We supply patching to data-centre fitters and buy in our short fibre leads today.
We want our own: a two-fibre OM5 patch cord with an LC duplex plug at each end, for joining transceivers and patch panels.

1. Length 0.9 to 1.2 m, tip to tip. Light of 850 to 953 nm.
2. It fits LC duplex ports to IEC 61754-20 and TIA-604-10. Fixed sizes: frames 4.42 to 4.52 mm square, 5.6 to 5.7 mm over the latch root; catches 8.5 to 8.7 mm behind the nose and 4.2 to 4.4 mm wide; ferrules 1.249 mm in diameter at 6.25 mm pitch, pressing with 5 to 6 N when their tips are 9.9 mm ahead of the catch. Assume that a catch clears the port at 3.6 mm above the fibre's axis.
3. Insertion loss 0.3 dB at most, return loss 20 dB at least.
4. Cords are swapped live in crowded racks: one hand, no tools, one press of under 30 N for both fibres. They must not snag when drawn back through other cords. Life 1,000 matings.
5. A 70 N pull on the cord must neither free a plug nor load the glass.
6. Plugs no wider than 13.4 mm. The cabinet door shuts 110 mm in front of the ports. No bend under 30 mm radius.
7. Indoors, -20 to 70 °C. Hard plastics UL 94 V-0; low-smoke, halogen-free cable jacket.
8. Send meets receive. Some sites want the opposite, without new parts. The two legs must be easy to tell apart.
9. Tips stay clean until use. Packed in a flat bag, 220 by 160 mm.
10. 200,000 cords a year, in the middle of the market; price matters a good deal.
11. We have moulding presses for melts up to 300 °C and an assembly hall with ovens, polishing and optical test. Subcontractors offer machining, stamping, die casting, wire forming, extrusion and plating; distributors sell cable and optical parts.

**Design reasoning**

**What the port fixes, and what it leaves open**

The port settles the plug's face: frame, latch root, catch, ferrule and pitch. I measure along the fibre from the nose and put each size at or near mid-band: frame 4.47 mm, 5.635 mm over the latch root, catch at 8.6 mm and 4.3 mm wide. What remains is how to hold the ferrule, release two latches with one thumb, and take a pull past the glass.

The governing load is the pull. 70 N on the cord is 35 N a plug, and the ferrule's force adds 5.5 N, so 40.5 N passes through each latch.

**Two plugs or one**

One double housing would save a part, but it fixes which fibre goes left. I use two identical plugs joined by a snap-on clip. One set of plug tools then makes 800,000 of each piece a year, and polarity is chosen when the clip goes on.

A round two-fibre cable would need a breakout piece where it divides. Zipcord, 2.0 by 4.1 mm, simply splits into two legs, each with its own aramid yarn to carry the pull. I buy it, and the zirconia ferrules, to standard sizes.

**The ferrule must float**

A brass holder grips the ferrule. A spring pushes the holder's cone onto a seat in the housing, which centres it and stops it. Mating pushes the tip back 0.5 mm; the cone leaves its seat and the port's sleeve takes over the alignment. The holder's hexagon keeps it from spinning and twisting the glass.

The spring is 0.35 mm stainless wire, 2.15 mm outside, with 12 active coils. Its rate is Gd⁴/8D³n = 70,000 × 0.0150 / (8 × 5.83 × 12) = 1.9 N/mm. From 9.85 mm free to 7.4 mm fitted gives 4.6 N, and 0.5 mm more gives 5.5 N. The holder meets the rear body after 1.4 mm, with the spring at 6.0 mm; fourteen coils with the closed ends are solid at 4.9 mm.

The fibre slides back with the ferrule and bows inside its jacket, which stops 1.8 mm behind the crimp post. A PTFE guide tube leads epoxy and fibre through spring and post, and at full travel stays 0.4 mm short of the jacket.

**A latch that is both spring and strut**

The latch must bend easily under the thumb, yet stand up to 40.5 N end-on. Polyetherimide would suit it, but its melt is too hot for our presses. Acetal flexes well but is not V-0. Polycarbonate is weaker in repeated flexing. I take V-0 polyamide 6 and shape the latch for it.

The gap below the latch runs on under its root, to 2.2 mm from the nose, so that a longer neck shares the bending. The neck is about 0.68 mm thick at its thinnest and thickens toward the catch. The catch must fall 1.5 mm, from 5.05 to 3.55 mm above the axis. For a strip pushed at its tip, strain is 3δLt/(a²(3L−a)) = 3 × 1.5 × 12.3 × 0.68 / (6.4² × 30.5) = 3.0 %. The thickening crowds the bend into the thin part, so the true peak is higher and must be worked out. Dry polyamide yields at 3.5 to 4 %, so the mouldings must take up moisture before use.

As a strut, fixed at the root and propped by the port's roof at the catch, 3.3 mm wide and on average 0.73 mm thick ahead of the catches, it buckles at 20.2EI/L² = 20.2 × 1,200 × 0.107 / 6.4² = 63 N in damp polyamide. That is 1.6 times the load. A bowed neck would bend sooner, so I keep it nearly straight.

**One thumb, and nothing to snag**

Bare latch tips point backward and catch other cords on the way out. A sliding pull-grip would cover them, but adds a moving piece at each end. Instead the clip carries a sprung trigger, which arches forward over both tips and overlaps them by 1.9 mm. It tapers from 0.58 to 0.42 mm along its spring part to spread the bending, and is thicker, up to 0.7 mm, at the rear of the thumb pad. A stop between the latches lands on the clip and takes a hard thumb off the spring.

**The pull's way round the glass**

The yarn is crimped over a brass post under an aluminium sleeve. I don't crimp on a plastic tail, because it would creep and let the yarn go. The rear body is moulded round the post, and two side keys snap into the housing's windows. They bear on 1.09 mm², so 40.5 / 1.09 = 37 MPa, against a yield stress of about 45 MPa in damp polyamide. A slit in the housing's underside lets its walls spread over the keys.

Heat-shrink joins jacket to sleeve. A slotted elastomer boot follows, so that the leg stiffens in steps. Yellow and white shrink tubes and a loose marker on each leg tell the legs apart.

**Making and assembling it**

At these numbers most plastic parts are injection moulded. The housing parts on the latch's middle plane, so gap, catches and windows open sideways, and core slides from both ends form the bores. The clip parts between its bays. The boot's slots open with two jaws. The holder is turned from hexagon bar and the post from drawn tube; sleeve, guide tube and marker are cut lengths.

Ferrule, holder and guide tube go into the housing, then the spring, then the rear body snaps in. Markers, boots, shrink tubes and sleeves are threaded on the split legs. The legs are stripped, epoxy is injected through the guide tube, and the fibre is fed in. Then come crimping, shrinking, boots, curing, polishing and optical test. Clips go on after polishing, and caps last.

**Check against the brief**

1. Length: met, about 1.05 m tip to tip as laid out. OM5 fibre covers the wavelengths.
2. Port sizes: met, as above, and still met if damp swells the polyamide by 0.6 %: 4.50 mm square and 5.67 mm over the latch root. That leaves 0.02 mm for moulding the frame, so the tool must be cut for the damp size. The spring's 5.5 N lies in the force band, but a usual 10 % scatter overruns it, so springs must be bought to 5 to 6 N at 6.9 mm. Release height: 3.55 mm against 3.6 mm. Moulding scatter can use up that 0.05 mm, so it isn't shown; it needs gauging on real ports, and the latch's heel and the trigger's stop both trimmed if the catches drag.
3. Optical losses: to be tested on every cord.
4. Release: one thumb and no tools, met. I estimate 10 N at the front rib and 23 N at the rear one, to be tested. Snagging: the tips are covered; to be tried in a full rack. 1,000 matings: to be tested. Latch and trigger both work near the dry yield strain, and this is the design's main doubt: the strain each can bear 1,000 times must be worked out for the chosen grade.
5. Pull: at room temperature latch and keys hold it by calculation; the crimp's grip on the yarn is to be tested. The glass has 1 mm to spare with both ends mated; whether the yarn stretches less at 35 N must be worked out from the cable's data. **Missed at 70 °C.** With the modulus down to about 700 MPa the latch buckles near 37 N, so the cord holds about 60 N at best. The keys' hot strength is still to be worked out. The full load when hot needs a hotter-running resin, and presses for it; this stays open until you say whether you can get them.
6. Width: met, 11.9 mm over the rear bodies' lugs. Door: met. At most 59.4 mm of plug and shrink tube stands outside the port, and a 30 mm bend with a marker on it brings that to 92 mm. Bend: the packed coil turns at about 50 mm; the radius at the boot under a side pull is to be tested.
7. Temperature: apart from the hot pull, to be tested. V-0: met for housing, rear body and clip, if the grade is rated at their thinnest, 0.4 mm. Jacket: met. The PVC markers and PTFE guide tubes are not halogen-free, which the brief asks only of the jacket.
8. Send meets receive, and the legs differ in colour: met. Swapping the plugs over needs no new parts, but taking the clip off unharmed is to be tested.
9. Tips: met, each is covered by a cap. Bag: met, 196 by 143 mm in two turns; a single turn of 1.05 m is longer than the bag's whole edge of 0.76 m.
10. Price: not costed; the cost per cord must be set against your bought leads before tools are ordered.

design.py (build123d, millimetres) builds the pieces and their assembly, and ends with product, the parts list, where each made piece names the folder of its shop programs. Its other words: bodies: what moves as one, the first standing still; joins: how the copies of a body hold; joints: a tree, each at 0 in the pose drawn; holds_by: the pair that keeps a setting, or hand, or load; loose: taken away before the rest moves; flexible: thin and springy; stops: copies that meet at the end of a range; followers: pushed along until they touch; springs: their two ends; order: each copy with the way it comes from, and how far; show: about six seconds of the product at work; set: formed after fitting; along: threaded on before the wire is fixed; bends: pressed aside as the other moves; in_place: wound, tied or threaded where it sits; limbs: a latch, tab or flap that bends as part of its piece; yearly: how many are made in a year; spec: the ratings, loads, sizes and flows of such a product; tools: tool points with their payload.

FILE: design.py
"""LC duplex OM5 fibre patch cord, 1 m, laid in two turns.

The pieces of a plug share one frame: the fibre runs along +x from the housing's nose, and the latch is on top.
"""
from math import radians, sqrt, tan

from build123d import *


DRAFT = 0.5
TAPER = 2 * tan(radians(DRAFT))  # on a diameter
PLAY, SNUG = 0.1, 0.05  # where a piece snaps or slides into a moulding, and where the fit keeps the noses in line

# LC duplex plug face, IEC 61754-20 and TIA-604-10
PITCH = 6.25
FRAME, FRAME_R, FRAME_L = 4.47, 0.4, 12.1
NOSE_D, NOSE_L, NOSE_CHAMFER = 3.1, 3.35, 0.25
ROOT_X, ROOT_W, ROOT_Z = 1.15, 3.3, 3.4
CATCH_X, EAR_W, EAR_Z, LEVER_W, LATCH_RISE = 8.6, 4.3, 5.05, 2.3, 14
FERRULE_D, FERRULE_BORE, FERRULE_FACE, FERRULE_OUT = 1.249, 0.127, 0.75, 4.95
TIP_X, MATED = CATCH_X - 10.4, 0.5
TOP = FRAME / 2

# Housing and latch. The neck is a spring to the thumb, and a nearly straight strut to a pull on the cord.
GAP_X, GAP, KNEE = 2.4, 0.4, (4.0, 2.95)  # the gap runs on under the root, so that polyamide bends over a longer neck
NECK_X, NECK_R, LATCH_R = 3.0, 5, 0.3
UNDER_RISE = 12  # the underside rises less than the back, so that the neck thickens toward the ears
EAR_X, EAR_FLAT = 6.6, 0.25  # the ears are wedges, which go down to 3.5 over the axis and pass under the port's ribs
LEVER_X, LEVER_RAMP_END, LEVER_END, PAD_X, PAD_Z = 7.0, 7.9, 11.6, 12.2, 6.25
PAD_END, TIP, TIP_T, HEEL_Z = 13.0, (14.5, 7.05), 0.45, 5.3  # the tip lies under the trigger, the heel lands on the collar
WINDOW_X, WINDOW_L, WINDOW_H = 8.9, 1.4, 1.8  # high enough for keys of polyamide to bear the cord's pull
THROAT_D, SOCKET_X, SOCKET, SOCKET_R = 2.3, 6.2, 3.35, 0.4
SLIT_W, SLIT_L, SLIT_R = 1.4, 6.8, 0.6  # in the underside, so that the walls spread over the keys
WELL_X, WELL_R, WELL_DEPTH = 4.0, 3, 0.2  # keeps the gate's stub off the port's floor

# Ferrule, holder, guide tube and spring
FERRULE_L, FERRULE_BEVEL, FERRULE_LEAD, FUNNEL_L, TRAVEL = 6.5, 0.4, 0.03, 0.5, 1.4
HOLDER_X, SEAT_END, FLANGE_END, STEM_END, TAIL_END = TIP_X + FERRULE_OUT, TIP_X + FERRULE_L, 5.3, 7.8, 9.6
HOLDER_FACE, CONE, CONE_L, HEX, HEX_TURN = 1.9, 30, 1.15, 2.6, 15  # the hexagon stands askew, so that its corners lie within the square socket
CONE_D = HOLDER_FACE + 2 * CONE_L * tan(radians(CONE))
STEM_D, TAIL_D, BARB_X, BARB_D, TAIL_TIP_D = 1.35, 1.08, 9.0, 1.14, 1.02
SEAT_D, SEAT_MOUTH, RELIEF_D, RELIEF_L = 1.235, 1.4, 1.15, 0.25  # the room behind the seat takes chips, and later epoxy
HOLDER_BORE, FUNNEL_D, LEAD_ANGLE = 0.7, 0.95, 60  # the funnel leaves a rim too narrow for the glass to stub on
GUIDE_D, GUIDE_WALL, GUIDE_L = 1.25, 0.1, 20.2  # it ends flush with the post; on the barb it swells to no more than the stem
SPRING_D, SPRING_WIRE, SPRING_COILS, SPRING_L, SPRING_FREE = 2.15, 0.35, 12, 7.4, 9.85  # 4.6 N as fitted, 5.5 N when mated

# Rear body
COLLAR_X, COLLAR_END, CLIP_END = FRAME_L + SNUG, 14.0, 20.0
LUG_OUT, LUG_H = 0.6, 1.0
KEY_W, KEY_LAND, KEY_RAMP_L, KEY_RAMP = 4.25, 0.3, 1.0, 30
KEY_LEAN = 10  # the keys are widest below, where the slit housing opens furthest
SPIGOT_X, SPIGOT, POCKET_D = FLANGE_END + TRAVEL, SOCKET - SNUG, SPRING_D + PLAY
WAIST, WAIST_R, COLLAR_FILLET = 3.5, 0.2, 0.15
STUB_D, STUB_END, GROOVE_D, GROOVE_X, GROOVE_END, BARB_LAND = 4.3, 23.0, 3.7, 20.8, 21.8, 0.4  # the boot's seat

# Crimp post and sleeve
POST_X, POST_END, POST_D, POST_BORE, POST_CHAMFER = FLANGE_END + SPRING_L, 28.0, 2.5, 1.5, 0.1  # its front end is the spring's seat
POST_MIDDLE, RING_D, RING_W = (POST_X + POST_END) / 2, 2.2, 1.0
KNURL_L, KNURL_OFF = 3.6, 0.6  # at both ends alike: one knurl keys the post in the plastic, the other holds the yarn
SLEEVE_X, CRIMP_END, SLEEVE_END = 23.4, 27.8, 30.9
SLEEVE_D, SLEEVE_WALL, CRIMP_FLATS, YARN_D, WAISTED_D = 3.5, 0.3, 3.1, 2.6, 3.0
SLEEVE_TAIL = [(28.6, SLEEVE_D), (29.1, WAISTED_D), (29.9, WAISTED_D), (30.4, SLEEVE_D), (SLEEVE_END, SLEEVE_D)]  # the heat-shrink locks into this waist

# Duplex clip
CLIP_WALL, CLIP_R = 0.65, 0.6
LIP_GAP, LIP_LEAD = 3.6, 32
BAY = WAIST + SNUG
CLIP_TOP = BAY / 2 + CLIP_WALL
TRIGGER_BACK = [(CLIP_END - PLAY, CLIP_TOP), (19.6, 4.9), (17.5, 6.8), (14.6, 7.5), (12.6, 7.0)]  # from root to lip
TRIGGER_T = [0.58, 0.54, 0.5, 0.46, 0.42, 0.42, 0.65, 0.7, 0.47, 0.5, 0.85]  # at even steps: a tapered spring, the stiff pad, the hooked lip
TRIGGER_W, TRIGGER_ROOT_W, FLARE_X, TRIGGER_FILLET, TRIGGER_LIP_R = 8.7, 9.8, 17.5, 0.5, 0.25
RIBS, RIB_FIRST, RIB_PITCH, RIB_R, RIB_H = 5, 1.0, 0.8, 0.25, 0.1
STOP_L, STOP_W, STOP_T = 3.1, 3.2, 0.6  # between the latches: it lands on the clip with them, and takes a hard thumb off the spring

# Boot, heat-shrink, cap and marker
BOOT_D, BOOT_STRAIGHT, BOOT_END, BOOT_TAIL_D, BOOT_R = 5.5, 32, 50, 4.4, 0.2
BOOT_BORE, BEAD_RAMP = [(26, 3.9), (31.2, 3.7), (34.4, 3.0), (BOOT_END, 2.7)], 0.3  # stretched over the shrunk sleeve
SLOT_W, SLOT_BRIDGE, SLOTS = 0.4, 0.9, (4.5, 6.0, 9.0, 10.5)  # from the tail; each row is turned a quarter from the last
SHRINK_WALL, SHRINK_END = 0.25, 68
SHRINK_X, SHRINK_NECK, SHRINK_GRIP = 26, (31.1, 32.9), 0.09
CAP_OUT, CAP_D, CAP_HEAD_D, CAP_HEAD_L, CAP_R = 4.3, 2.9, 4.2, 1.2, 0.5
CAP_BORE, CAP_BORE_L, CAP_LEAD = 1.45, 6.1, 0.5  # its rim seats on the floor of the nose bore, round the holder
CAP_GRIP_D, CAP_RIB_R, CAP_RIB_L = 1.15, 0.2, 3.0  # three ribs grip the ferrule
MARKER_D, MARKER_WALL, MARKER_L = 4.4, 0.6, 7.5

# Zipcord, 2.0 x 4.1
CORD_D, CORD_PITCH, CORD_WEB = 2.0, 2.1, 0.4
GLASS_D, BUFFER_D, BUFFER_ROOM, JACKET_X = 0.125, 0.6, 1.4, 29.8  # the jacket ends behind the guide tube's travel
FIBRE_END = 45  # the fibre runs on unbroken; beyond this it is drawn as one with its jacket

ENDS = [Pos(-86.5, -34, 2.4) * Rot(Z=-0.5) * Rot(Y=-2.5), Pos(100.5, -25.3, BOOT_D / 2) * Rot(Z=188)]
PLUGS = [end * Pos(Y=side * PITCH / 2) for end, sides in zip(ENDS, ((1, -1), (-1, 1))) for side in sides]  # yellow, white, yellow, white: send meets receive
# The web's x, y and z round the coil, and how far the upper leg leans inward
COIL = [(64, 12, 2.1, 0), (67.5, 48, 2.1, 0), (50.5, 80, 2.2, 0), (16.5, 99, 3, 0), (-26, 95.5, 5.2, 0), (-60, 72, 6.3, 0),
        (-76, 41, 4.8, 0), (-71.5, 11.5, 2.6, 0), (-53, -11, 2.1, 0), (-26, -25.5, 2.1, 0), (7.5, -26.5, 2.1, 0), (39, -11.5, 2.1, 0),
        (58, 13, 2.1, 0), (60.5, 46, 2.1, 0), (42.5, 73, 2.1, 0), (12.5, 87.5, 2.1, 0), (-23.5, 89, 2.1, 0), (-59.5, 75, 2.1, 0),
        (-81, 44, 2.1, 10), (-78.5, 10, 1.9, 35), (-59, -16, 1.4, 70), (-45.5, -24.5, 1.1, 90)]
# Each split leg from its plug to the coil, and the point at which its marker lies
LEGS = [([(6.5, -31, 5.2), (33.5, -23.5, 3.6), (54.5, -6.5, 4)], 2), ([(7, -31.7, 3), (31.5, -21, 2.3), (53.3, -4.8, 1.1)], 1),
        ([(22, -33, 2.3), (3, -33.7, 1.2), (-18, -32.5, 1.2)], 0), ([(14, -38.7, 2.3), (-18, -36, 1.2)], 0)]


def turned(*outline):
    """Revolves an outline of (x, diameter) about the fibre's axis."""
    with BuildPart(mode=Mode.PRIVATE) as body:
        with BuildSketch():
            Polygon(*[(x, d / 2) for x, d in outline], align=None)
        revolve(axis=Axis.X)
    return body.part


def tube(start, length, d, wall):
    with BuildPart(mode=Mode.PRIVATE) as body:
        with BuildSketch(Plane.YZ.offset(start)):
            Circle(d / 2)
            Circle(d / 2 - wall, mode=Mode.SUBTRACT)
        extrude(amount=length)
    return body.part


def coned_hexagon(flats, start, end):
    """The holder's flange, or with more across the flats its seat and guide in the housing."""
    with BuildPart(mode=Mode.PRIVATE) as body:
        with BuildSketch(Plane.YZ.offset(start)):
            RegularPolygon(flats / 2, 6, major_radius=False)
        extrude(amount=end - start)
        add(turned((HOLDER_X, 0), (HOLDER_X, HOLDER_FACE), (HOLDER_X + CONE_L, CONE_D), (end, CONE_D), (end, 0)), mode=Mode.INTERSECT)
    return body.part


def nose_bore():
    return turned((0, 0), (0, NOSE_D), (NOSE_L, NOSE_D - TAPER * NOSE_L), (NOSE_L, 0))


def rear_bore():
    """The housing's room behind the nose bore: throat, seat and hexagon, square socket, slit."""
    with BuildPart(mode=Mode.PRIVATE) as room:
        with BuildSketch(Plane.YZ.offset(NOSE_L)):
            Circle(THROAT_D / 2)
        extrude(amount=CONE_L)
        add(coned_hexagon(HEX + 2 * PLAY, NOSE_L, SOCKET_X).rotate(Axis.X, HEX_TURN))
        with BuildSketch(Plane.YZ.offset(FRAME_L)):
            RectangleRounded(SOCKET, SOCKET, SOCKET_R)
        extrude(amount=SOCKET_X - FRAME_L, taper=DRAFT)
        for depth, flare in ((0, PLAY), (2 * PLAY, -PLAY)):  # lead-in
            with BuildSketch(Plane.YZ.offset(FRAME_L - depth)):
                RectangleRounded(SOCKET + 2 * flare, SOCKET + 2 * flare, SOCKET_R + flare)
        loft()
        with BuildSketch(Plane.XY.offset(-TOP)) as slit:
            with Locations((FRAME_L - SLIT_L / 2, 0)):
                Trapezoid(SLIT_W, SLIT_L, 90 - DRAFT, rotation=90)
            fillet(slit.vertices().group_by(Axis.X)[0], SLIT_R)
        extrude(amount=TOP)
    return room.part


def risen(start, x, rise=LATCH_RISE):
    """The point at x on a line that rises with the latch from start."""
    return x, start[1] + (x - start[0]) * tan(radians(rise))


def make_housing():
    neck, ear_top, ear_foot = (NECK_X, ROOT_Z), (CATCH_X, EAR_Z), risen(KNEE, CATCH_X, UNDER_RISE)
    with BuildPart() as housing:
        with BuildSketch(Plane.YZ):
            RectangleRounded(FRAME, FRAME, FRAME_R)
        extrude(amount=FRAME_L)
        chamfer(housing.faces().sort_by(Axis.X)[0].edges(), NOSE_CHAMFER)
        with BuildSketch(Plane.XZ) as latch:  # root and neck
            Polygon((ROOT_X, TOP), (GAP_X, TOP), (GAP_X, TOP + GAP), KNEE, ear_foot, risen(neck, CATCH_X), neck, (ROOT_X, ROOT_Z), align=None)
            fillet([latch.vertices().sort_by_distance(bend)[0] for bend in (KNEE, neck)], NECK_R)
            fillet(latch.vertices().sort_by_distance((ROOT_X, ROOT_Z))[0], LATCH_R)
            with Locations((GAP_X, TOP + GAP / 2)):
                Circle(GAP / 2, mode=Mode.SUBTRACT)
        extrude(amount=ROOT_W / 2, both=True)
        with BuildSketch(Plane.XZ):  # ears
            Polygon(risen(KNEE, EAR_X, UNDER_RISE), ear_foot, ear_top, (CATCH_X - EAR_FLAT, EAR_Z), align=None)
        extrude(amount=EAR_W / 2, both=True)
        with BuildSketch(Plane.XZ) as lever:  # lever, pad and tip
            Polygon(risen(neck, LEVER_X), ear_foot, (PAD_X, HEEL_Z), (TIP[0], TIP[1] - TIP_T), TIP, (PAD_END, PAD_Z), (PAD_X, PAD_Z),
                    risen(ear_top, LEVER_END), risen(ear_top, LEVER_RAMP_END), align=None)
            fillet([lever.vertices().sort_by_distance(corner)[0] for corner in (TIP, (PAD_X, PAD_Z))], LATCH_R / 2)
        extrude(amount=LEVER_W / 2, both=True)
        add(nose_bore(), mode=Mode.SUBTRACT)
        add(rear_bore(), mode=Mode.SUBTRACT)
        with Locations((WINDOW_X, 0, 0)):
            Box(WINDOW_L, FRAME, WINDOW_H, mode=Mode.SUBTRACT)
        with Locations((WELL_X, 0, WELL_DEPTH - TOP - WELL_R)):
            Cylinder(WELL_R, FRAME, rotation=(90, 0, 0), mode=Mode.SUBTRACT)
    return housing.part


def make_ferrule():
    # The tip is polished to a dome together with the fibre; drawn flat
    return turned((TIP_X, FERRULE_BORE), (TIP_X, FERRULE_FACE), (TIP_X + FERRULE_BEVEL, FERRULE_D), (SEAT_END - 3 * FERRULE_LEAD, FERRULE_D),
                  (SEAT_END, FERRULE_D - 2 * FERRULE_LEAD), (SEAT_END, HOLDER_BORE), (SEAT_END - FUNNEL_L, FERRULE_BORE))


def make_holder():
    with BuildPart() as holder:
        add(coned_hexagon(HEX, HOLDER_X, FLANGE_END))
        add(turned((FLANGE_END, 0), (FLANGE_END, STEM_D), (STEM_END, STEM_D), (STEM_END, TAIL_D), (BARB_X, TAIL_D), (BARB_X, BARB_D),
                   (TAIL_END, TAIL_TIP_D), (TAIL_END, 0)))
        with Locations(Plane(origin=(TAIL_END, 0, 0), z_dir=(1, 0, 0))):
            CounterSinkHole(HOLDER_BORE / 2, FUNNEL_D / 2, counter_sink_angle=LEAD_ANGLE)
        with Locations(Plane(origin=(HOLDER_X, 0, 0), z_dir=(-1, 0, 0))):
            CounterSinkHole(SEAT_D / 2, SEAT_MOUTH / 2, SEAT_END - HOLDER_X, LEAD_ANGLE)
            Hole(RELIEF_D / 2, SEAT_END + RELIEF_L - HOLDER_X)
    return holder.part


def make_guide_tube():
    return tube(STEM_END, GUIDE_L, GUIDE_D, GUIDE_WALL)


def make_spring():
    # Drawn as the room that its coils take when fitted
    with BuildPart() as spring:
        with BuildSketch():
            Circle(SPRING_D / 2)
            Circle(SPRING_D / 2 - SPRING_WIRE, mode=Mode.SUBTRACT)
        extrude(amount=SPRING_L)
    return spring.part


def make_post():
    # The knurls are drawn plain
    with BuildPart() as post:
        add(tube(POST_X, POST_END - POST_X, POST_D, (POST_D - POST_BORE) / 2))
        chamfer([end.outer_wire().edge() for end in post.faces().filter_by(Axis.X)], POST_CHAMFER)
        add(tube(POST_MIDDLE - RING_W / 2, RING_W, POST_D, (POST_D - RING_D) / 2), mode=Mode.SUBTRACT)
    return post.part


def spring_pocket():
    """The rear body's room: the spring's pocket, and the guide tube's passage on through the post."""
    return turned((SPIGOT_X, 0), (SPIGOT_X, POCKET_D + TAPER * (POST_X - SPIGOT_X)), (POST_X, POCKET_D), (POST_X, POST_BORE),
                  (POST_END, POST_BORE), (POST_END, 0))


def make_rear_body():
    key_back, key_h = WINDOW_X + WINDOW_L / 2, WINDOW_H - PLAY
    with BuildPart() as body:
        with BuildSketch():  # keys, whose square backs bear in the windows
            with Locations((key_back - KEY_LAND, 0)):
                Rectangle(KEY_LAND, KEY_W, align=(Align.MIN, Align.CENTER))
                Trapezoid(KEY_W, KEY_RAMP_L, 90 - KEY_RAMP, rotation=90, align=(Align.CENTER, Align.MIN))
        extrude(amount=key_h / 2, both=True)
        with BuildSketch(Plane.YZ):
            Trapezoid(KEY_W, key_h, 90 - KEY_LEAN)
        extrude(amount=key_back, mode=Mode.INTERSECT)
        with BuildSketch(Plane.YZ.offset(COLLAR_X)):  # spigot
            RectangleRounded(SPIGOT, SPIGOT, SOCKET_R)
        extrude(amount=SPIGOT_X - COLLAR_X, taper=DRAFT)
        with BuildSketch(Plane.YZ.offset(COLLAR_X)):  # collar, with the lugs that stop the clip
            RectangleRounded(FRAME, FRAME, FRAME_R)
            with Locations((0, LUG_H / 2 - TOP)):
                RectangleRounded(FRAME + 2 * LUG_OUT, LUG_H, FRAME_R)
        extrude(amount=COLLAR_END - COLLAR_X)
        with BuildSketch(Plane.YZ.offset(COLLAR_END)):  # waist for the clip
            RectangleRounded(WAIST, WAIST, WAIST_R)
        extrude(amount=CLIP_END - COLLAR_END)
        fillet([edge for face in body.faces().filter_by(Axis.X) for root in face.inner_wires() for edge in root.edges()], COLLAR_FILLET)
        add(turned((CLIP_END, 0), (CLIP_END, STUB_D), (GROOVE_X, STUB_D), (GROOVE_X, GROOVE_D), (GROOVE_END, GROOVE_D), (GROOVE_END, STUB_D),
                   (GROOVE_END + BARB_LAND, STUB_D), (STUB_END, GROOVE_D), (STUB_END, 0)))
        add(spring_pocket(), mode=Mode.SUBTRACT)
        add(make_post(), mode=Mode.SUBTRACT)
    return body.part


def make_sleeve():
    """As crimped: a hexagon on yarn and post, and a waist round the jacket's end."""
    bore = [(SLEEVE_X, YARN_D), (CRIMP_END, YARN_D), *[(x, d - 2 * SLEEVE_WALL) for x, d in SLEEVE_TAIL]]
    with BuildPart() as sleeve:
        add(turned((SLEEVE_X, SLEEVE_D), *SLEEVE_TAIL, *reversed(bore)))
        with BuildSketch(Plane.YZ.offset(SLEEVE_X)):
            Circle(SLEEVE_D)
            RegularPolygon(CRIMP_FLATS / 2, 6, major_radius=False, mode=Mode.SUBTRACT)
        extrude(amount=CRIMP_END - SLEEVE_X, mode=Mode.SUBTRACT)
    return sleeve.part


def make_heat_shrink():
    """As shrunk on sleeve and jacket: the wider it stays, the thinner is its wall."""
    section = SHRINK_WALL * (CORD_D + SHRINK_WALL)
    under = [(SHRINK_X, SLEEVE_D), *SLEEVE_TAIL[:-1], (SHRINK_NECK[0], SLEEVE_D), (SHRINK_NECK[1], CORD_D), (SHRINK_END, CORD_D)]
    return turned(*[(x, d - SHRINK_GRIP) for x, d in under], *[(x, sqrt(d * d + 4 * section)) for x, d in reversed(under)])


def make_fibre():
    """The end of a leg's buffered fibre, bared to the glass where it lies in the ferrule."""
    return turned((TIP_X, 0), (TIP_X, GLASS_D), (SEAT_END, GLASS_D), (SEAT_END, BUFFER_D), (FIBRE_END, BUFFER_D), (FIBRE_END, 0))


def boot_bore():
    bead = [(GROOVE_X, STUB_D), (GROOVE_X + BEAD_RAMP, GROOVE_D), (GROOVE_END - BEAD_RAMP, GROOVE_D), (GROOVE_END, STUB_D)]
    return turned((CLIP_END, 0), (CLIP_END, STUB_D), *bead, (STUB_END, STUB_D), *BOOT_BORE, (BOOT_END, 0))


def make_boot():
    with BuildPart() as boot:
        add(turned((CLIP_END, 0), (CLIP_END, BOOT_D), (BOOT_STRAIGHT, BOOT_D), (BOOT_END, BOOT_TAIL_D), (BOOT_END, 0)))
        fillet(boot.faces().filter_by(Axis.X).edges(), BOOT_R)
        add(boot_bore(), mode=Mode.SUBTRACT)
        for row, place in enumerate(SLOTS):
            with BuildSketch(Plane.YZ.offset(BOOT_END - place)):
                Circle(BOOT_D / 2)
                Rectangle(BOOT_D, SLOT_BRIDGE, rotation=90 * row, mode=Mode.SUBTRACT)
            extrude(amount=SLOT_W / 2, both=True, mode=Mode.SUBTRACT)
    return boot.part


def clip_bays():
    """The clip's room: two bays, open below between lips, and the gap that lets their inner walls bend."""
    with BuildPart(mode=Mode.PRIVATE) as room:
        with BuildSketch(Plane.YZ.offset(COLLAR_END)):
            with Locations((0, -CLIP_WALL / 2)):
                Rectangle(PITCH - 2 * CLIP_TOP, BAY + CLIP_WALL)
            with GridLocations(PITCH, 0, 2, 1):
                RectangleRounded(BAY, BAY, WAIST_R)
                with Locations((0, CLIP_WALL / 2 - CLIP_TOP)):
                    Trapezoid(LIP_GAP, CLIP_WALL, 90 - LIP_LEAD)
        extrude(amount=CLIP_END - PLAY - COLLAR_END)
    return room.part

def make_clip():
    """The trigger, on a body that snaps over the rear bodies' waists."""
    start, end, back = COLLAR_END + PLAY, CLIP_END - PLAY, Spline(*TRIGGER_BACK, tangents=((0, 1), (-3, -1)))
    plan = [(FRAME_L, TRIGGER_W / 2), (FLARE_X, TRIGGER_W / 2), (CLIP_END, TRIGGER_ROOT_W / 2)]
    ribs = [1 - (RIB_FIRST + k * RIB_PITCH) / back.length for k in range(RIBS)]

    def below(place, depth):
        return back @ place + (back % place).rotate(Axis.Z, 90) * depth

    under = [below(k / (len(TRIGGER_T) - 1), t) for k, t in enumerate(TRIGGER_T)]
    with BuildPart() as clip:
        with BuildSketch(Plane.XZ) as trigger:
            with BuildLine():
                add(back)
                Line(back @ 1, under[-1])
                Spline(*under)
                Polyline(under[0], (start, CLIP_TOP), (start, BAY / 2), (end, BAY / 2), back @ 0)
            make_face()
            fillet(trigger.vertices().sort_by(Axis.X)[:2], TRIGGER_LIP_R)
            fillet(trigger.vertices().sort_by_distance(under[0])[0], TRIGGER_FILLET)
            with Locations(*[below(place, RIB_R - RIB_H) for place in ribs]):
                Circle(RIB_R)
        extrude(amount=TRIGGER_ROOT_W / 2, both=True)
        with BuildSketch():
            Polygon(*[(x, -y) for x, y in plan], *reversed(plan), align=None)
        extrude(amount=2 * PAD_Z, mode=Mode.INTERSECT)
        with BuildSketch(Plane.XZ):  # stop
            SlotCenterPoint(below(ribs[-1], (STOP_L + RIB_H) / 2), below(ribs[-1], STOP_L - STOP_T / 2), STOP_T)
        extrude(amount=STOP_W / 2, both=True)
        with BuildSketch(Plane.YZ.offset(start)):
            RectangleRounded(PITCH + 2 * CLIP_TOP, 2 * CLIP_TOP, CLIP_R)
        extrude(amount=end - start)
        add(clip_bays(), mode=Mode.SUBTRACT)
    return clip.part


def make_cap():
    head, floor = CAP_HEAD_L - CAP_OUT, NOSE_L - CAP_BORE_L
    with BuildPart() as cap:
        add(turned((-CAP_OUT, 0), (-CAP_OUT, CAP_HEAD_D), (head, CAP_HEAD_D), (head, CAP_D + TAPER * (NOSE_L - head)), (NOSE_L, CAP_D),
                   (NOSE_L, CAP_BORE), (floor, CAP_BORE), (floor, 0)))
        fillet(cap.faces().sort_by(Axis.X)[0].edges(), CAP_R)
        chamfer(cap.faces().sort_by(Axis.X)[-1].inner_wires()[0].edges(), CAP_LEAD)
        with BuildSketch(Plane.YZ.offset(floor)):
            with PolarLocations(CAP_GRIP_D / 2 + CAP_RIB_R, 3):
                Circle(CAP_RIB_R)
        extrude(amount=CAP_RIB_L)
    return cap.part


def make_marker():
    return tube(-MARKER_L / 2, MARKER_L, MARKER_D, MARKER_WALL)


def point(at, x, z=0):
    return (at * Pos(x, 0, z)).position


def way(at, x=1, y=0, z=0):
    return (at * Pos(x, y, z)).position - at.position


def across(line, at):
    """The place of a section square to a line at one of its points: z along the line, x level, y down."""
    along = line.tangent_at(Vector(*at))
    return Plane(at, x_dir=along.cross(Vector(0, 0, 1)), z_dir=along).location


WEB_LINE = Spline(*[row[:3] for row in COIL])
SECTIONS = [across(WEB_LINE, row[:3]) * Rot(Z=-row[3]) for row in COIL]
FORKS = [SECTIONS[end] * Pos(Y=-side * CORD_PITCH / 2) * Rot(X=turn) for end, turn in ((0, 0), (-1, 180)) for side in (1, -1)]
LEG_LINES = [Spline(point(at, SHRINK_END), *points, fork.position, tangents=(way(at), way(fork, 0, 0, 1)), tangent_scalars=(1, 1))
             for at, (points, _), fork in zip(PLUGS, LEGS, FORKS)]
MARKERS = [across(line, points[k]) * Rot(Y=90) for line, (points, k) in zip(LEG_LINES, LEGS)]


def make_zipcord():
    """The cord as it lies: webbed in the coil, split into legs, and each leg's yarn spread over its post."""
    stripped = turned((SLEEVE_X, POST_D), (SLEEVE_X, YARN_D), (POST_END + PLAY, YARN_D), (JACKET_X, CORD_D), (SHRINK_END, CORD_D), (SHRINK_END, 0),
                      (FIBRE_END, 0), (FIBRE_END, BUFFER_ROOM), (JACKET_X, BUFFER_ROOM), (POST_END, POST_D))
    with BuildPart() as cord:
        with BuildSketch(SECTIONS[0]):
            with GridLocations(0, CORD_PITCH, 1, 2):
                Circle(CORD_D / 2)
            Rectangle(CORD_WEB, CORD_PITCH)
        sweep(path=WEB_LINE, binormal=Spline(*[(at * Pos(Y=-CORD_D)).position for at in SECTIONS]))
        for at, line in zip(PLUGS, LEG_LINES):
            with BuildSketch(Plane(line @ 0, z_dir=line % 0)):
                Circle(CORD_D / 2)
            sweep(path=line)
            add(at * stripped)
    return cord.part


if __name__ == "__main__":
    housing, rear_body, post, holder, ferrule = make_housing(), make_rear_body(), make_post(), make_holder(), make_ferrule()
    guide_tube, spring, fibre, sleeve, heat_shrink = make_guide_tube(), make_spring(), make_fibre(), make_sleeve(), make_heat_shrink()
    boot, clip, cap, marker = make_boot(), make_clip(), make_cap(), make_marker()
    assembly = Compound(children=[
        make_zipcord(),  # Zipcord-1
        *[at * fibre for at in PLUGS],  # Fibre
        *[at * housing for at in PLUGS],  # Housing
        *[at * rear_body for at in PLUGS],  # Rear body
        *[at * post for at in PLUGS],  # Crimp post
        *[at * Rot(X=HEX_TURN) * holder for at in PLUGS],  # Holder
        *[at * ferrule for at in PLUGS],  # Ferrule
        *[at * guide_tube for at in PLUGS],  # Guide tube
        *[at * Pos(X=FLANGE_END) * Rot(Y=90) * spring for at in PLUGS],  # Spring
        *[at * sleeve for at in PLUGS],  # Crimp sleeve
        *[at * heat_shrink for at in PLUGS[::2]],  # Yellow heat-shrink
        *[at * heat_shrink for at in PLUGS[1::2]],  # White heat-shrink
        *[at * boot for at in PLUGS],  # Boot
        *[at * clip for at in ENDS],  # Duplex clip
        *[at * cap for at in PLUGS],  # Dust cap
        *[at * marker for at in MARKERS],  # Marker
    ])

PLACES = dict(enumerate(PLUGS, 1))
PAIR = {n: (n + 1) // 2 for n in PLACES}
SHRINKS = {n: f"{'Yellow' if n % 2 else 'White'} heat-shrink-{PAIR[n]}" for n in PLACES}
LATCH_ROOT, LATCH_SWING, TRIGGER_ROOT, TRIGGER_SWING, CAP_OFF = (4.3, 3.2), 21.6, (19.5, 3.8), 28, 10
PULL = 70  # newtons on the cord, shared by the two legs of a plug
BEIGE, WHITE = "#dfbf94 plastic", "#f4f4f4 plastic"


def plug_steps(n, at):
    """Slips a leg's sleeve on, builds its plug aside, and pushes that onto the fibre and under the yarn."""
    back = way(at)
    ferrule = [{"put": [f"Holder-{n}"]}, {"put": [f"Ferrule-{n}"], "from": -back, "travel": 5}, {"put": [f"Guide tube-{n}"], "from": back, "travel": 5}]
    rear = [{"put": [f"Crimp post-{n}"]}, {"put": [f"Rear body-{n}"], "from": -back, "travel": 14}]  # moulded over the post
    plug = [{"put": [f"Housing-{n}"]},
            {"group": f"ferrule {n}", "steps": ferrule}, {"put": [f"@ferrule {n}"], "from": back, "travel": 18},
            {"put": [f"Spring-{n}"], "from": back, "travel": 24},
            {"group": f"rear {n}", "steps": rear}, {"put": [f"@rear {n}"], "from": back, "travel": 22}]
    return [{"put": [f"Crimp sleeve-{n}"], "from": -back, "travel": 35},
            {"group": f"plug {n}", "steps": plug}, {"put": [f"@plug {n}"], "from": -back, "travel": 32}]


def pose(seconds, cap=CAP_OFF, trigger=0, ferrule=0):
    moves = {f"{name} {n}": value for name, value in (("cap", cap), ("ferrule", ferrule)) for n in PLACES}
    return {"move": moves | {"trigger 1": trigger, "trigger 2": trigger}, "seconds": seconds}


product = {
    "name": "LC duplex OM5 fibre patch cord",
    "yearly": 200000,
    "pieces": {
        "Housing": {"folder": "housing", "material": "PA6 V0", "finish": BEIGE},
        "Rear body": {"folder": "rear_body", "material": "PA6 V0", "finish": BEIGE},
        "Duplex clip": {"folder": "duplex_clip", "material": "PA6 V0", "finish": BEIGE},
        "Crimp post": {"folder": "crimp_post", "material": "brass C360", "finish": "brass"},
        "Holder": {"folder": "holder", "material": "brass C360", "finish": "nickel"},
        "Guide tube": {"folder": "guide_tube", "material": "PTFE", "finish": WHITE, "flexible": True},
        "Spring": {"folder": "spring", "material": "stainless steel 304", "finish": "stainless steel"},
        "Crimp sleeve": {"folder": "crimp_sleeve", "material": "aluminium 3003-H14", "finish": "aluminium", "set": True},
        "Boot": {"folder": "boot", "material": "TPE", "finish": WHITE},
        "Dust cap": {"folder": "dust_cap", "material": "LDPE", "finish": WHITE},
        "Marker": {"folder": "marker", "material": "PVC", "finish": WHITE},
        "Ferrule": {"bought": "LC zirconia ferrule 1.249 x 6.5, multimode", "material": "zirconia ceramic", "finish": "white ceramic", "grams": 0.05},
        "Zipcord": {"bought": "OM5 zipcord cable 2.0 x 4.1, 1 m", "material": "LSZH jacket, aramid yarn, glass fibre", "finish": "#bfe52e plastic", "grams": 7},
        "Fibre": {"bought": "OM5 fibre 50/125 in a 600 um buffer, the stripped end of the cord", "material": "buffered glass fibre", "finish": WHITE, "grams": 0.02, "flexible": True},
        "Yellow heat-shrink": {"bought": "thin-wall heat-shrink tube 4 / 1.6 x 42, wall 0.3 fully shrunk, yellow", "material": "polyolefin", "finish": "#f8b913 plastic", "grams": 0.08, "flexible": True},
        "White heat-shrink": {"bought": "thin-wall heat-shrink tube 4 / 1.6 x 42, wall 0.3 fully shrunk, white", "material": "polyolefin", "finish": WHITE, "grams": 0.08, "flexible": True},
    },
    "bodies": {"cord": [],
               **{f"ferrule {n}": [f"Holder-{n}", f"Ferrule-{n}", f"Guide tube-{n}", f"Fibre-{n}"] for n in PLACES},
               **{f"cap {n}": [f"Dust cap-{n}"] for n in PLACES}},
    "joins": [join for n in PLACES for join in (
        [f"Ferrule-{n}", f"Holder-{n}", "press"], [f"Guide tube-{n}", f"Holder-{n}", "press"],
        [f"Fibre-{n}", f"Ferrule-{n}", "glue"], [f"Fibre-{n}", f"Holder-{n}", "glue"],
        [f"Rear body-{n}", f"Crimp post-{n}", "overmould"], [f"Rear body-{n}", f"Housing-{n}", "snap"],
        ["Zipcord-1", f"Crimp post-{n}", "crimp"], [f"Crimp sleeve-{n}", "Zipcord-1", "crimp"],
        [SHRINKS[n], f"Crimp sleeve-{n}", "press"], [SHRINKS[n], "Zipcord-1", "press"],  # shrunk on with hot air
        [f"Boot-{n}", SHRINKS[n], "press"],  # stretched over it
        [f"Boot-{n}", f"Rear body-{n}", "snap"], [f"Duplex clip-{PAIR[n]}", f"Rear body-{n}", "snap"],
        [f"Marker-{n}", "Zipcord-1", "linked"])],  # it slides freely on its leg, captive between boot and web
    "joints": [joint for n, at in PLACES.items() for joint in (
        {"name": f"ferrule {n}", "type": "slide", "on": "cord", "moves": f"ferrule {n}", "at": at.position, "axis": way(at), "range": [0, TRAVEL]},
        {"name": f"cap {n}", "type": "slide", "on": f"ferrule {n}", "moves": f"cap {n}", "at": at.position, "axis": -way(at), "range": [0, CAP_OFF],
         "loose": True, "holds_by": [f"Dust cap-{n}", f"Ferrule-{n}"]})],
    "stops": [stop for n in PLACES for stop in (
        {"joint": f"ferrule {n}", "at": 0, "between": [f"Holder-{n}", f"Housing-{n}"]},
        {"joint": f"ferrule {n}", "at": TRAVEL, "between": [f"Holder-{n}", f"Rear body-{n}"]},
        {"joint": f"latch {n}", "at": LATCH_SWING, "between": [f"latch {n}", f"Rear body-{n}"]})],
    "bends": [[f"Fibre-{n}", "Zipcord-1"] for n in PLACES],  # the fibre bows in its jacket as the ferrule goes back
    "springs": [{"copy": f"Spring-{n}", "from": [f"ferrule {n}", point(at, FLANGE_END)], "to": ["cord", point(at, POST_X)]}
                for n, at in PLACES.items()],
    "limbs": [*[{"name": f"latch {n}", "of": f"Housing-{n}", "box": [[LATCH_ROOT[0], -TOP, TOP + GAP], [CLIP_END, TOP, 2 * PAD_Z]],
                 "at": point(at, *LATCH_ROOT), "axis": way(at, 0, 1), "range": [0, LATCH_SWING]} for n, at in PLACES.items()],
              *[{"name": f"trigger {n}", "of": f"Duplex clip-{n}", "box": [[FRAME_L, -PITCH, TRIGGER_ROOT[1]], [CLIP_END, PITCH, 2 * PAD_Z]],
                 "at": point(at, *TRIGGER_ROOT), "axis": way(at, 0, -1), "range": [0, TRIGGER_SWING]} for n, at in enumerate(ENDS, 1)]],
    "followers": [{"joint": f"latch {n}", "between": [f"latch {n}", f"trigger {PAIR[n]}"], "toward": -1} for n in PLACES],
    # Boots and heat-shrinks are threaded on after the markers, and wait up the leg until the sleeve is crimped
    # The epoxy is cured, and the tips are cleaved and polished, before the clips go on
    "order": [{"put": ["Zipcord-1"]}, {"put": [f"Fibre-{n}" for n in PLACES], "in_place": "threaded"},
              {"put": [f"Marker-{n}" for n in PLACES], "along": "Zipcord-1"},
              *[step for n, at in PLACES.items() for step in plug_steps(n, at)],
              {"put": list(SHRINKS.values()), "in_place": "threaded"},
              *[{"put": [f"Boot-{n}"], "from": way(at), "travel": 15} for n, at in PLACES.items()],
              *[{"put": [f"Duplex clip-{n}"], "from": way(at, 0, 0, 1), "travel": 12} for n, at in enumerate(ENDS, 1)],
              *[{"put": [f"Dust cap-{n}"], "from": -way(at), "travel": 8} for n, at in PLACES.items()]],
    "show": [pose(1.2), pose(1, trigger=TRIGGER_SWING, ferrule=TRAVEL), pose(0.8, ferrule=MATED), pose(1, trigger=TRIGGER_SWING, ferrule=MATED),
             pose(0.8), pose(1.2, cap=0)],
    "spec": {"mates": [["Housing-1", "LC duplex plug"], ["Housing-3", "LC duplex plug"]],
             "swap": {"pull": way(ENDS[0]), "grip": "Duplex clip-1", "release": "trigger 1", "tools": False},
             "work": [{"drive": "trigger 1", "by": "finger", "out": "latch 1", "travel": LATCH_SWING}],
             "loads": [{"on": f"Crimp post-{n}", "newtons": PULL / 2, "way": way(PLACES[n])} for n in (1, 2)],
             "grams": 14},
}
